**Background**

Households and small guest houses that cook on a range want a large stovetop kettle. It heats water for several pots of tea or a washing-up bowl in one boil. One person fills it, boils it, carries it and pours from it, often several times a day. Between uses it stands on a shelf.

The maker is a housewares firm. It works sheet, wire, bar and tube, casts, moulds, machines, joins and finishes, and buys standard hardware and special work from the usual trade suppliers.

**Goals**

- Hold at least 5.5 litres to the brim. The normal fill is 4 litres, and the spout's lip must then stand at least 40 mm above the water.
- Weigh no more than 1.2 kg empty.
- Lift and pour with one bare hand after a boil, on a grip at least 85 mm long. The other hand must not be needed to tip the kettle or hold the lid.
- If the handle can move, it must stay out of the heat by itself while the kettle boils.
- Open at least 110 mm wide, so that a hand can clean the inside.
- Let the steam out with 1.8 kW going into the water, without throwing off the lid or driving water out of the spout.

**Constraints**

- About 20,000 a year.
- On the shelf it takes up at most 380 mm in length, 290 mm in width and 210 mm in height.
- It stands steadily on a 220 mm hotplate and on gas. Induction is not required.
- The handle and everything that holds it carry 1.5 times the brim-full weight without lasting set, and 200 N without breaking.
- Surfaces that touch the water are of food-grade material, with no coating that could chip.
- No electrical parts.

## Design

**What the hand has to lift**

I size the body for 6.2 litres to the brim. That is 61 N of water, and with a 1.0 kg kettle the hand lifts about 70 N. The handle must therefore take 105 N without set and 200 N without breaking.

A saucepan handle on the side puts the hand about 170 mm from the middle, and 70 N × 0.17 m is 12 N m on the wrist. The hand belongs above the load.

**A handle that folds, but not towards the spout**

A fixed hoop over the lid needs room for knob and knuckles. With the grip where I want it, the top is at 307 mm, against a shelf height of 210. So the handle is a folding bail.

Its pivots could lie either side of the spout, but the bail would then swing as the user tips, and the second hand would have to tilt the body. I put one pivot above the spout and the other opposite. The bail folds sideways, 101 degrees either way, and is stiff in the pouring direction. Folded, it leaves the knob as the highest point, at 188 mm.

**One vessel without a seam**

The body is 241 mm across and 157.5 mm high to the lid seat. It could be two pressings joined at the belly, but that is about 750 mm of watertight seam on every kettle. Instead a disc is deep drawn to a cup, annealed, and necked in on a lathe over a collapsible chuck. The chuck's segments must come out through the mouth, so the mouth is 128 mm wide and has no inward rim.

The body has about 0.17 m² of sheet. At 1.5 mm that is 0.7 kg in aluminium 3003 and 2.0 kg in steel, so it is aluminium, which also spreads the heat well. It is left bare.

The base is dished inward by 0.8 mm inside a 200 mm circle. The kettle stands on the ring outside that, which ends at about 218 mm and so fits the hotplate. If heat pushes the middle down a little, the kettle still doesn't rock.

**A spout that starts low and ends above the rim**

Water stands as high in the spout as in the body. Four litres reach about 94 mm, and the lip is at 167 mm, above even the lid seat.

The gooseneck tapers from about 68 mm across at the wall to about 25 mm at the mouth. Cast in one piece, this curved hollow would need a core for every spout. I part it along its middle plane instead. Each half is an open shell without undercut, pressed from 1.2 mm 3003 in two draws with an anneal between them. TIG welds join the halves to each other and to the wall. The seam is dressed flush, and the fillet round the root is blended.

Behind the root are seven 12 mm holes. Their 790 mm² is about twice the spout's narrowest closed section, so they don't throttle it.

**A lid that vents itself and stays on**

The lid assembly weighs about 0.8 N and covers a mouth of 12,900 mm², so steam lifts it at 62 Pa, or 6 mm of water. That can't push water up to the lip.

Above about 3.9 litres the holes to the spout are under water, and all the steam must pass the lid. The ring gap round the lid's skirt may be too small for that. A vent in the dome would need about 15 mm of bore and would blow up at the hand on the grip. I put four 16 × 3 mm slots in the skirt, close under its flange. They clear the mouth's edge as the lid rises 2 to 5.5 mm. At 62 Pa steam moves at about 14 m/s; 184 mm² × 14 m/s, times 0.6 for the narrowing of the jets, is 1.5 litres of steam a second. That is about 0.9 g/s, or 2.1 kW.

The skirt is 24 mm deep with 0.6 mm of play on the diameter. I estimate that it jams across the mouth at about 5 degrees of tilt, which holds the lid in pouring, yet it lifts out straight. Lid and skirt are separate 0.8 mm pressings, and the lid's edge is hemmed shut over the skirt's flange.

The knob is turned beech, 27 mm across. A stainless screw holds it from below, with a fibre washer that keeps steam out of the wood.

**Wire, sprung against its own pivots**

The bail is 5.5 mm S355 wire, ordered bright drawn with a certified yield strength of at least 470 MPa. The cold drawing lifts it that far above the steel's nominal 355 MPa. Each leg is formed 2 degrees too wide, so when fitted it presses on its ear with an estimated 24 N. With friction of 0.2, two legs rubbing about 6 mm from the pivot give 58 N mm. The coil's 65 g at 123 mm and the bail's 86 g at 71 mm give about 140 N mm when level, so the handle stays put up to about 24 degrees from upright.

The preload costs stress: 24 N × 118 mm over a section modulus of 16.3 mm³ is about 170 MPa at the top.

The ears are 2 mm DC01 steel, each with three 3.5 mm aluminium rivets. At 200 N each ear carries 100 N. Taken about the lower rivet, lift and preload put (100 N × 18 mm + 24 N × 32 mm) / (2 × 14 mm), or about 90 N, on each of the two upper rivets. That is under 10 MPa in tension, where their 5052 yields at about 160. The ear's bend takes (100 N × 2.3 mm + 24 N × 19 mm) / 12 mm³, or about 57 MPa; DC01 yields at 140 or more.

**A grip that barely touches the hot wire**

A wooden barrel would scorch, because the folded grip hangs out beyond the body, in the hot gas from the burner. I use an open coil of 3.5 mm wire, 96 mm long and 34 mm across. Only its small end turns ride on the bail. The middle turns stand 10.7 mm clear, and air passes between them. Cranks in the bail, 99 mm apart, keep the coil in place.

**Order of assembly**

1. Weld the spout halves, weld the spout to the body, dress and polish.
2. Slide the coil onto the bail while its second leg is straight. Squeeze the coil aside and bend that leg.
3. Pass the bail's ends through the ears and curl the eyes shut. Zinc plate the whole handle black, since nothing is bent after this.
4. Squeeze the legs in, set the ears on the shoulder and close six rivets with sealing paste, holding up through the mouth.
5. Hem the lid over the skirt and screw on the knob. Test the kettle for leaks, wash it, fit the lid and tie the card tag to the grip.

**Check against the brief**

- Capacity: met, 6.2 litres (at least 5.5).
- Lip above 4 litres: met, about 73 mm (at least 40).
- Empty mass: met, about 1.0 kg (at most 1.2): body 0.7, handle with ears 0.2, spout and lid 0.14.
- Grip length: met, 96 mm (at least 85).
- One bare hand after a boil: to be tested, as is tipping with it: 4 litres pour from about 18 degrees, with 49 N × 0.23 m × sin 18°, or 3.5 N m, on the wrist. Under a full load I estimate that the coil sags to about 5 mm from the bail, and to 3 or 4 mm if only two or three fingers lift. Thicker wire would cure that, at the price of a heavier grip.
- Handle stays out of the heat: missed after a knock. Left alone, it stays put by calculation within about 24 degrees of upright; friction to be tested. Folded, the coil rests on the shoulder and gets hot. The kettle is carried to the stove with the bail up, and a groove pressed in each ear must catch the sprung leg there, so that no knock drops the grip into the heat. Its depth and length are to be found by test, because the wire has 3.5 mm of play in its 9 mm hole and could rock out of a shallow groove.
- Opening: met, 128 mm (at least 110).
- Steam at 1.8 kW: met by calculation, 2.1 kW through the slots alone; to be tested.
- Lid stays on in pouring: to be tested, also at the limits of mouth and skirt size. There is no catch, so it falls out if the kettle is turned over.
- Shelf space: met, 341 × 258 × 188 mm with the bail folded (at most 380 × 290 × 210).
- Hotplate of 220 mm: met, standing ring about 218 mm across. Gas: to be tested on the usual pan supports.
- 105 N without set: met by calculation for the bail, rivets and ears; bail, coil and shoulder to be tested. Wire of the nominal strength would miss it: I estimate that the skin inside the bail's cranks reaches the nominal 355 MPa at about 80 N. The preload's 170 MPa, which the tight bend raises to about 230 MPa, stays the same; the other 125 MPa grows to 164 MPa at 105 N, which makes 394 MPa. The certified 470 MPa leaves a margin of about a fifth. The wire's tight bends must be tried for cracks, and the bail is then to be tested. The coil needs the same test, because a load on two or three fingers bends its wire harder, and so does the 1.5 mm shoulder round the rivets. Spread along the coil, 105 N gives its wire 105 N × 92 mm / 8 / 4.2 mm³, or about 290 MPa; three fingers can pass the nominal 355, so a certified strength or a thicker wire must be settled before release.
- 200 N without breaking: rivets and ears have ample margin; the bail, the coil and the body's shoulder are to be tested.
- Food-grade, uncoated wetted surfaces: met for the bare aluminium; washer and rivet paste need the supplier's certificate.
- Volume: not shown yet. 20,000 a year is a kettle every 6 minutes of one shift, and the times for necking and welding are to be worked out.
- Electrical parts: met, none.

Nothing protects the kettle if it boils dry, and aluminium can then melt on the burner. This stays open: the maker must decide whether a warning is enough. A card tag tied to the grip and the instructions in the box both say: "Stay with the kettle while it boils, and keep its handle up. A handle that has dropped is hot. If the kettle has run dry, turn the burner off and let it cool where it stands." The tag adds: "Take this tag off before the first boil." It is packing, so it isn't modelled.

The grooved ears are not yet in the model that follows. Please don't release the kettle for production until they are in, and both they and the handle's wire are tested.

design.py (build123d, millimetres) builds the pieces and their assembly, and ends with product, the parts list, where each made piece names the folder of its shop programs. Its other words: bodies: what moves as one, the first standing still; joins: how the copies of a body hold; joints: a tree, each at 0 in the pose drawn; after: joints that move first; holds_by: the pair that keeps a setting, or hand, or load; loose: taken away before the rest moves; stops: copies that meet at the end of a range; order: each copy with the way it comes from, and how far; show: about six seconds of the product at work; set: formed after fitting; slack: loose by nature, but captive; carries: the load of its use; yearly: how many are made in a year; spec: the ratings, loads, sizes and flows of such a product.

FILE: design.py
import math
from functools import cache
from itertools import accumulate

from build123d import *


# Body
BODY_R, BASE_R, BODY_H = 120.5, 114.5, 157.5
BELLY_Z, SHOULDER_R, HEEL_R = 92, 70, 6
SHOULDER = Vector(BODY_R - SHOULDER_R, BELLY_Z)  # centre of the shoulder's arc
BODY_T = 1.5
BASE_HOLLOW, STAND_R = 0.8, 100  # the base is dished inward inside the ring that it stands on
MOUTH_R, MOUTH_EDGE_R, SEAT_BLEND = 64, 0.5, 20  # flat lid seat; its edge is cut true on the lathe and rounded
STRAINER_D, STRAINER_PITCH = 12, 20  # seven holes behind the spout

# Spout: round sections along its middle line, as (x, z, radius, rise in degrees)
ROOT_Z = 68
SPOUT = [(-112, ROOT_Z, 35, 0), (-127, 69.5, 31.5, 16), (-140.5, 75.5, 28.5, 36), (-150.5, 86, 25, 56),
         (-156.5, 99.5, 22, 72), (-160, 114, 19, 77), (-163.5, 129, 17, 77), (-167, 143.5, 15.5, 72),
         (-173, 157, 15, 55), (-183.5, 167.5, 13.5, 33), (-196.5, 173.5, 12.5, 16), (-210, 176.5, 12, 9),
         (-223, 178, 11.5, 5)]
HOOD, NOTCH, LIP = Vector(-200, 190), Vector(-199, 174), Vector(-220.5, 167)  # the cut of the mouth
SADDLE = [(-118.4, 30), (-118.2, 35), (-116.4, 48), (-115.8, 66), (-117.6, 85), (-120.3, 98), (-120.3, 106)]  # on the wall
SPOUT_T, SEAM_GAP = 1.2, 0.14  # the sheet, and the root gap that the weld fills

# Lid
LID_R, BRIM_R, STEP_R, STEP_H, DOME_H = 73.5, 65, 62, 6.5, 10.5
STEP_BLEND, BRIM_BLEND = 4, 2
LID_T, CROWN_R = 0.8, 9  # the sheet, and the flat under the knob
BRIM_H, HEM = 3 * LID_T, 4.5  # the brim's edge is hemmed shut over the skirt's flange

# Lid skirt: so deep that it jams in the mouth at 5 degrees of tilt, which keeps the lid on in pouring; it lifts out straight
SKIRT_PLAY, SKIRT_DEPTH = 0.3, 24
FLANGE_R, FLANGE_BLEND, LEAD_IN = 72.3, 1.6, 3  # its lower edge curves inward
VENT_L, VENT_W, VENT_Z = 16, 3, -4  # four slots under the flange let the steam out when it lifts the lid
SKIRT_R = MOUTH_R - SKIRT_PLAY
SKIRT_BORE = 2 * (SKIRT_R - LEAD_IN - LID_T)

# Knob
KNOB_R, KNOB_H, NECK_R, FOOT_R = 13.5, 20, 7.25, 8.25
KNOB = [(KNOB_R, 16, 1.5), (KNOB_R, 13, 3), (NECK_R, 5.5, 1.5), (NECK_R, 3.5, 2), (FOOT_R, 2, 1)]  # corners: r, z, radius
SCREW_D, SCREW_L, SCREW_HOLE, PILOT_D, PILOT_DEPTH = 3.5, 16, 3.8, 2.5, 15.5
WASHER_D, WASHER_T = 9, 1  # fibre, close on the screw: it keeps the steam out of the wood

# Ears: the foot is laid out down and across the shoulder, from a point FOOT_LEAN off the vertical
EAR_T, EAR_BEND_R, TAB_R, FOOT_LEAN = 2, 3, 9, 38
TAB_EDGE = 1.5  # the top of the tab is coined to an oval edge this high
FOOT_AXIS = Axis((0, 0, 12), (1, 0, 0))  # curved about this, the foot lies on the shoulder and the tab stays flat
EAR = [(-35, TAB_R, 1), (-11, TAB_R, 2), (-11.5, 14.5, 2), (-13.5, 17, 1), (-6.5, 23, 10), (5.5, 19, 8),
       (4, 7.5, 1), (16.5, 8.5, 7.5)]  # half of the outline: down, across, corner radius
PIVOT_Z, PIVOT_HOLE = 167.5, 9
RIVETS = [(45, 0), (34.5, 9.5), (34.5, -9.5)]  # degrees down the shoulder and round the body
RIVET_D, RIVET_HOLE = 3.5, 3.7  # the shank swells to fill its holes when set
# Bought as DIN 660 3.5 x 8 in aluminium: 4.5 stands through and is upset into the inner head
RIVET_GRIP = EAR_T + BODY_T + 0.1  # the inner head spans the shoulder's curve

# Bail: from its middle outward, as (straight, radius of the bend after it, angle)
BAIL_D, BAIL_CHAMFER, EYE_TAIL = 5.5, 0.5, 7.5
LEG = [(49.5, 8, -60), (2.5, 8, 32), (17, 42, -104), (5.5, 20, 42), (18.5, 6, 90)]  # the last straight lies against the ear
EYE = [(0.5, 7, 140)]  # curled after it has passed through the ear
LEG_FREE = 2  # degrees that each leg stands further out when free; so it presses on its ear with about 25 N
HOOK_RISE = 4.3  # the centre of the leg's last bend above the pivot
BAIL_SWING = 101  # to either side, until the coil lies on the shoulder

# Coil grip: wound in half turns; its diameter and pitch fall evenly toward the ends
COIL_WIRE, COIL_D, COIL_HALVES, END_HALVES = 3.5, 34, 29, 2  # END_HALVES half turns at each end ride on the bail
COIL_PLAY = 0.3  # a side, between those and the bail
MIDDLE_PITCH, END_PITCH = 8.2, 4.7


def upright(outline):
    """A closed outline as a face in the XZ plane; arcs centred near the axis go in as splines, which revolve cleanly."""
    edges = [e.transform_geometry(Matrix()) if e.geom_type == GeomType.CIRCLE and e.radius > e.arc_center.X else e
             for e in outline.edges()]
    return Plane.XZ * Face(Wire(edges))


def body_line():
    """The body's outside, from the middle of the base to the edge of the mouth."""
    rise = BODY_H - BELLY_Z
    seat = SHOULDER + Vector(math.sqrt(SHOULDER_R**2 - rise**2), rise)
    with BuildLine() as line:
        TangentArc((0, BASE_HOLLOW), (STAND_R, 0), tangent=(1, 0))
        Line((STAND_R, 0), (BASE_R, 0))
        TangentArc((BODY_R, BELLY_Z), (BASE_R, 0), tangent=(0, -1))
        TangentArc((BODY_R, BELLY_Z), seat, tangent=(0, 1))
        Line(seat, (MOUTH_R, BODY_H))
        for corner, radius in [((BASE_R, 0), HEEL_R), (seat, SEAT_BLEND)]:
            fillet(line.vertices().sort_by_distance(corner)[0], radius)
    return line.wire()


def on_shoulder(down, around, lift=0):
    """A place on the shoulder, with z pointing out of the metal."""
    return Rot(Z=around) * Pos(SHOULDER.X, 0, SHOULDER.Y) * Rot(Y=down) * Pos(Z=SHOULDER_R + lift)


def rivet_places(lift=0):
    return [on_shoulder(down, side + around, lift) for side in (180, 0) for down, around in RIVETS]


def strainer_places():
    """A hexagon of holes in the wall, with z pointing out."""
    spots = [Vector(0, 0)] + [Vector(STRAINER_PITCH, 0).rotate(Axis.Z, angle) for angle in range(0, 360, 60)]
    return [Rot(Z=math.degrees(y / BODY_R)) * Pos(-BODY_R, 0, ROOT_Z + z) * Rot(Y=-90) for y, z, _ in spots]


def make_body():
    with BuildPart() as body:
        revolve(upright(body_line().offset_2d(BODY_T, side=Side.LEFT)), Axis.Z)
        fillet(body.edges().filter_by(GeomType.CIRCLE).filter_by(lambda e: abs(e.radius - MOUTH_R) < 0.01), MOUTH_EDGE_R)
        with Locations(*rivet_places()):
            Cylinder(RIVET_HOLE / 2, 4 * BODY_T, mode=Mode.SUBTRACT)
        with Locations(*strainer_places()):
            Cylinder(STRAINER_D / 2, 8 * BODY_T, mode=Mode.SUBTRACT)
    return body.part


def spout_sections():
    """The plane and the radius of each section; a plane's x points across the kettle."""
    return [(Plane((x, 0, z), x_dir=(0, 1, 0), z_dir=Vector(-1, 0, 0).rotate(Axis.Y, rise)), radius)
            for x, z, radius, rise in SPOUT]


@cache
def make_spout_right():
    with BuildPart() as half:
        for plane, radius in spout_sections():
            with BuildSketch(plane):
                Circle(radius)
                Circle(radius - SPOUT_T, mode=Mode.SUBTRACT)
                split(bisect_by=Plane.YZ.offset(SEAM_GAP / 2))
        loft()
        with BuildSketch(Plane.XZ):  # notched mouth, and the root that sits on the wall
            Polygon(HOOD, (LIP.X - 10, HOOD.Y), (LIP.X - 10, LIP.Y - 5), (LIP.X, LIP.Y - 5), LIP, NOTCH, align=None)
            with BuildLine():
                Spline(SADDLE)
                Polyline(SADDLE[-1], (0, ROOT_Z), SADDLE[0])
            make_face()
        extrude(amount=BODY_R, both=True, mode=Mode.SUBTRACT)
    return half.part


def make_spout_left():
    return mirror(make_spout_right(), Plane.XZ)


def lid_line(fold=180):
    """The lid's outside, from the middle of the dome to the edge of the hem; z = 0 lies on the body."""
    fold_r = BRIM_H / 2
    with BuildLine() as line:
        Line((0, DOME_H), (CROWN_R, DOME_H))
        TangentArc((CROWN_R, DOME_H), (STEP_R, STEP_H), tangent=(1, 0))
        brim = Polyline((STEP_R, STEP_H), (BRIM_R, BRIM_H), (LID_R - fold_r, BRIM_H))
        edge = JernArc(brim @ 1, (1, 0), fold_r, -fold)
        PolarLine(edge @ 1, HEM - fold_r + math.radians(180 - fold) * LID_T, -fold)
        for corner, radius in [((STEP_R, STEP_H), STEP_BLEND), ((BRIM_R, BRIM_H), BRIM_BLEND)]:
            fillet(line.vertices().sort_by_distance(corner)[0], radius)
    return line.wire()


def make_lid(fold=180):
    with BuildPart() as lid:
        revolve(upright(lid_line(fold).offset_2d(LID_T, side=Side.RIGHT)), Axis.Z)
        Hole(SCREW_HOLE / 2)
    return lid.part


def skirt_line(bore=SKIRT_BORE, flange_r=FLANGE_R):
    """The skirt's outside, from its lower edge to the rim of its flange."""
    with BuildLine() as line:
        FilletPolyline((bore / 2, -SKIRT_DEPTH), (SKIRT_R, -SKIRT_DEPTH), (SKIRT_R, LID_T), (flange_r, LID_T),
                       radius=[LEAD_IN, FLANGE_BLEND])
    return line.wire()


def make_lid_skirt():
    with BuildPart() as skirt:
        revolve(upright(skirt_line().offset_2d(LID_T, side=Side.LEFT)), Axis.Z)
        with BuildSketch(Plane.XZ, Plane.YZ):  # steam slots
            with Locations((0, VENT_Z)):
                SlotOverall(VENT_L, VENT_W)
        extrude(amount=MOUTH_R, both=True, mode=Mode.SUBTRACT)
    return skirt.part


def knob_line():
    """The knob's outline, from the middle of its crown to the edge of its foot."""
    corners = [(r, z) for r, z, _ in KNOB]
    with BuildLine() as line:
        TangentArc((0, KNOB_H), corners[0], tangent=(1, 0))
        Polyline(*corners, (FOOT_R, 0))
        for r, z, radius in KNOB:
            fillet(line.vertices().sort_by_distance((r, z))[0], radius)
    return line.wire()


def make_knob():
    with BuildPart() as knob:
        with BuildSketch(Plane.XZ):
            with BuildLine():
                add(knob_line())
                Polyline((FOOT_R, 0), (0, 0), (0, KNOB_H))
            make_face()
        revolve(axis=Axis.Z)
        with Locations(Rot(X=180)):
            Hole(PILOT_D / 2, PILOT_DEPTH)
    return knob.part


def bail_line(bends, tail):
    """Half of the bail's middle line, from the middle of the grip outward."""
    at, way = Vector(0, 0), Vector(1, 0)
    with BuildLine() as line:
        for straight, radius, angle in bends:
            Line(at, at + way * straight)
            bend = JernArc(at + way * straight, way, radius, angle)
            at, way = bend @ 1, bend % 1
        Line(at, at + way * tail)
    return line.wire()


SHANK_END = bail_line(LEG[:-1], LEG[-1][0]) @ 1
GRIP_Z = PIVOT_Z + HOOK_RISE - SHANK_END.Y
TAB_X = SHANK_END.X + BAIL_D / 2


def bail_half(bends, tail):
    path = Plane.XZ * bail_line(bends, tail)
    with BuildPart() as half:
        with BuildSketch(Plane.YZ):
            Circle(BAIL_D / 2)
        sweep(path=path)
        chamfer(half.faces().filter_by(GeomType.PLANE).sort_by(Axis.X)[-1].edges(), BAIL_CHAMFER)
    return half.part


def make_bail():
    with BuildPart() as bail:
        add(bail_half(LEG + EYE, EYE_TAIL))
        mirror(about=Plane.YZ)
    return bail.part


def ear_line(lift=0):
    """The ear's back, or a line so far above it: down the tab, round the bend and along the shoulder."""
    x, radius = TAB_X + lift, SHOULDER_R + lift
    knee = Vector(x, SHOULDER.Y + math.sqrt(radius**2 - (x - SHOULDER.X) ** 2))
    with BuildLine() as line:
        Line((x, PIVOT_Z + 2 * TAB_R), knee)
        RadiusArc(knee, SHOULDER + Vector(radius, 0).rotate(Axis.Z, 25), radius)
        fillet(line.vertices().sort_by_distance(knee)[0], EAR_BEND_R + EAR_T - lift)
    return line.wire()


def pivot_place():
    return Pos(TAB_X + EAR_T / 2, 0, PIVOT_Z) * Rot(Y=90)


def make_ear():
    corners = EAR + [(down, -across, radius) for down, across, radius in reversed(EAR)]
    with BuildPart() as ear:
        revolve(upright(ear_line().offset_2d(EAR_T, side=Side.LEFT)).rotate(FOOT_AXIS, -15), FOOT_AXIS, 30)
        with BuildSketch(Plane(on_shoulder(FOOT_LEAN, 0, -10))):  # three lobes and the tab
            with BuildLine():
                FilletPolyline([c[:2] for c in corners], radius=[c[2] for c in corners], close=True)
            make_face()
        extrude(amount=50, mode=Mode.INTERSECT)
        arch = Axis((0, 0, PIVOT_Z - TAB_EDGE / 2), (1, 0, 0))
        with BuildSketch(Plane(arch.position + (TAB_X + EAR_T / 2, TAB_R, 0))):  # the tab's arched top
            Rectangle(2 * EAR_T, 2 * TAB_R, align=(Align.CENTER, Align.MIN))
            Ellipse(EAR_T / 2, TAB_EDGE, mode=Mode.SUBTRACT)
        revolve(axis=arch, revolution_arc=180, mode=Mode.SUBTRACT)
        with Locations(pivot_place()):
            Cylinder(PIVOT_HOLE / 2, 4 * EAR_T, mode=Mode.SUBTRACT)
        with Locations(*[on_shoulder(*place) for place in RIVETS]):
            Cylinder(RIVET_HOLE / 2, 4 * EAR_T, mode=Mode.SUBTRACT)
    return ear.part


def coil_halves():
    """Each half turn of the coil as (x where it starts, y of its centre, radius, pitch)."""
    small, large, middle = (BAIL_D + COIL_WIRE) / 2 + COIL_PLAY, (COIL_D - COIL_WIRE) / 2, (COIL_HALVES - 1) / 2
    step = (large - small) / (middle - END_HALVES)
    reach = [small + step * max(min(k, COIL_HALVES - k) - END_HALVES, 0) for k in range(COIL_HALVES + 1)]
    pitches = [MIDDLE_PITCH + (END_PITCH - MIDDLE_PITCH) * abs(k / middle - 1) for k in range(COIL_HALVES)]
    starts = accumulate((pitch / 2 for pitch in pitches), initial=-sum(pitches) / 4)
    return [(x, (-1) ** k * (b - a) / 2, (a + b) / 2, pitch)
            for k, (x, a, b, pitch) in enumerate(zip(starts, reach, reach[1:], pitches))]


def make_coil_grip():
    points = [Vector(x + pitch * turn / 360, y) + Vector(0, -radius).rotate(Axis.X, 180 * k + turn)
              for k, (x, y, radius, pitch) in enumerate(coil_halves()) for turn in range(0, 180, 20)]
    with BuildPart() as coil:
        with BuildLine():
            path = Spline(*points, points[0].rotate(Axis.Z, 180))
        with BuildSketch(Plane(path @ 0, z_dir=path % 0)):
            Circle(COIL_WIRE / 2)
        sweep(is_frenet=True)
    return coil.part


def make_rivet():
    head_r, head_h = 0.87 * RIVET_D, 0.6 * RIVET_D
    with BuildPart() as rivet:
        with BuildSketch(Plane.XZ):
            with BuildLine():
                TangentArc((0, head_h), (head_r, 0), tangent=(1, 0))
                Polyline((head_r, 0), (RIVET_D / 2, 0), (RIVET_D / 2, -RIVET_GRIP / 2), (0, -RIVET_GRIP / 2), (0, head_h))
            make_face()
        revolve(axis=Axis.Z)
        mirror(about=Plane.XY.offset(-RIVET_GRIP / 2))
    return rivet.part


def make_screw():
    head_r, head_h, point = 3.3, 2.9, 2.8
    with BuildPart() as screw:
        with BuildSketch(Plane.XZ):
            Polygon((0, -SCREW_L), (0.35, -SCREW_L), (SCREW_D / 2, point - SCREW_L), (SCREW_D / 2, 0), (head_r, 0),
                    (head_r, 0.6 * head_h), (0.7 * head_r, head_h), (0, head_h), align=None)
        revolve(axis=Axis.Z)
        with Locations(*[Pos(Z=head_h) * Rot(Z=angle) for angle in (0, 90)]):  # cross recess
            Box(SCREW_D, 0.8, head_h, mode=Mode.SUBTRACT)
    return screw.part


def make_washer():
    with BuildPart() as washer:
        with BuildSketch():
            Circle(WASHER_D / 2)
            Circle(SCREW_D / 2, mode=Mode.SUBTRACT)
        extrude(amount=WASHER_T)
    return washer.part


CROWN_Z = BODY_H + DOME_H
WASHER_Z = CROWN_Z - LID_T - WASHER_T

if __name__ == "__main__":
    ear, rivet = make_ear(), make_rivet()
    assembly = Compound(children=[
        Location() * make_body(),  # Body-1
        Location() * make_spout_left(),  # Spout left-1
        Location() * make_spout_right(),  # Spout right-1
        *[Rot(Z=side) * ear for side in (180, 0)],  # Ear
        *[place * rivet for place in rivet_places(EAR_T)],  # Rivet
        Pos(Z=GRIP_Z) * make_bail(),  # Bail-1
        Pos(Z=GRIP_Z) * make_coil_grip(),  # Coil grip-1
        Pos(Z=BODY_H) * make_lid(),  # Lid-1
        Pos(Z=BODY_H) * make_lid_skirt(),  # Lid skirt-1
        Pos(Z=CROWN_Z) * make_knob(),  # Knob-1
        Pos(Z=WASHER_Z) * make_washer(),  # Washer-1
        Pos(Z=WASHER_Z) * Rot(X=180) * make_screw(),  # Screw-1
    ])

# The sheet is bought soft, as 3003-O, and forming hardens it to about H14
ALUMINIUM = {"material": "aluminium 3003-H14", "finish": "aluminium"}
# Bail, coil and ears are black zinc plated together, as a finished handle, after the last bend.
# The bail's wire is ordered bright drawn, with a certified yield strength of at least 470 MPa.
WIRE = {"material": "structural steel S355", "finish": "blackened steel"}
product = {
    "name": "Stovetop kettle with wire bail and coil grip",
    "yearly": 20000,
    "pieces": {
        "Body": {"folder": "body", **ALUMINIUM},
        "Spout left": {"folder": "spout_left", **ALUMINIUM},
        "Spout right": {"folder": "spout_right", **ALUMINIUM},
        "Lid": {"folder": "lid", **ALUMINIUM, "set": True},
        "Lid skirt": {"folder": "lid_skirt", **ALUMINIUM},
        "Knob": {"folder": "knob", "material": "beech", "finish": "#40362e paint"},
        "Ear": {"folder": "ear", "material": "steel DC01", "finish": WIRE["finish"]},
        "Bail": {"folder": "bail", **WIRE, "set": True},
        "Coil grip": {"folder": "coil_grip", **WIRE},
        "Rivet": {"bought": f"RIVET {RIVET_D}x{RIVET_GRIP}", "material": "aluminium 5052-H32", "finish": "aluminium"},  # grip as set; 8 long
        "Screw": {"bought": f"TAPPING {SCREW_D}x{SCREW_L} A2", "material": "stainless steel 304", "finish": "stainless steel"},
        "Washer": {"bought": f"fibre sealing washer {SCREW_D}x{WASHER_D}x{WASHER_T}", "material": "vulcanised fibre",
                   "finish": "#8a3b2a plastic", "grams": 0.1},
    },
    "bodies": {"kettle": ["Body-1"], "bail": ["Bail-1"], "coil": ["Coil grip-1"],
               "lid": ["Lid-1", "Lid skirt-1", "Knob-1", "Washer-1", "Screw-1"]},
    "joins": [
        ["Spout left-1", "Spout right-1", "weld"],  # TIG; the bead is dressed flush and no seam shows
        ["Spout left-1", "Body-1", "weld"],  # TIG fillet round the root, blended; the bead is not drawn
        ["Spout right-1", "Body-1", "weld"],  # the same fillet
        ["Lid-1", "Lid skirt-1", "crimp"],  # the hem
    ],
    "joints": [
        {"name": "swing", "type": "hinge", "on": "kettle", "moves": "bail", "at": [0, 0, PIVOT_Z], "axis": [1, 0, 0],
         "range": [-BAIL_SWING, BAIL_SWING], "holds_by": ["Bail-1", "Ear-1"]},  # the sprung legs rub on both tabs
        {"name": "twirl", "type": "hinge", "on": "bail", "moves": "coil", "at": [0, 0, GRIP_Z], "axis": [1, 0, 0],
         "slack": True},  # the coil turns freely, captive between the cranks
        {"name": "lift", "type": "slide", "on": "kettle", "moves": "lid", "at": [0, 0, BODY_H], "axis": [0, 0, 1],
         "range": [0, 60], "loose": True, "after": {"swing": -BAIL_SWING}},  # the brim clears the legs by 2 a side, bail up or down
    ],
    "stops": [{"joint": "swing", "at": side * BAIL_SWING, "between": ["Coil grip-1", "Body-1"]} for side in (-1, 1)],
    "order": [
        {"put": ["Body-1"]},
        {"group": "spout", "steps": [{"put": ["Spout right-1"]}, {"put": ["Spout left-1"], "from": [0, -1, 0], "travel": 30}]},
        {"put": ["@spout"], "from": [-1, 0, 0], "travel": 30},
        {"group": "grip", "steps": [  # the second leg goes through the coil while it is straight, and is then bent
            {"put": ["Coil grip-1"]},
            {"put": ["Bail-1"], "from": [-1, 0, 0], "travel": 300}]},
        {"group": "handle", "steps": [  # the ears go over the bail's open ends, which are then curled shut
            {"put": ["Ear-2"]},
            {"put": ["@grip"], "from": [-1, 0, 0], "travel": 35},
            {"put": ["Ear-1"], "from": [-1, 0, 0], "travel": 35}]},
        {"put": ["@handle"], "from": [0, 0, 1], "travel": 40},  # a jig squeezes the legs in and holds the ears over their holes
        # each rivet is set with food-grade sealing paste, and held up through the mouth
        *[{"put": [f"Rivet-{k}"], "from": list(Plane(place).z_dir), "travel": 15} for k, place in enumerate(rivet_places(), 1)],
        {"group": "lid", "steps": [
            {"put": ["Lid skirt-1"]},
            {"put": ["Lid-1"], "from": [0, 0, 1], "travel": 15},
            {"put": ["Knob-1"], "from": [0, 0, 1], "travel": 20},
            {"put": ["Washer-1"], "from": [0, 0, -1], "travel": 30},
            {"put": ["Screw-1"], "from": [0, 0, -1], "travel": 45}]},
        {"put": ["@lid"], "path": [[0, 0, 50], [0, -160, 0]]},
    ],
    "carries": [{"on": ["Body-1"], "newtons": 61}],  # 6.2 litres, full to the brim
    "spec": {
        "size": [BODY_R - LIP.X, 2 * BODY_R, 307],
        "grams": 1000,
        "loads": [{"on": "Coil grip-1", "newtons": 70, "way": [0, 0, 1]},  # lifted brim-full
                  {"on": "Coil grip-1", "newtons": 17, "way": [1, 0, 0]}],  # along the grip while pouring
        "flows": [{"of": "water", "bar": 0, "in": [0, 0, BELLY_Z], "out": [SPOUT[-4][0], 0, SPOUT[-4][1]], "bore": STRAINER_D - 1}],
    },
    "show": [
        {"move": {"swing": -BAIL_SWING}, "seconds": 1.5},
        {"move": {"lift": 60}, "seconds": 1.5},
        {"move": {"lift": 0}, "seconds": 1.5},
        {"move": {"swing": 0}, "seconds": 1.5},
    ],
}
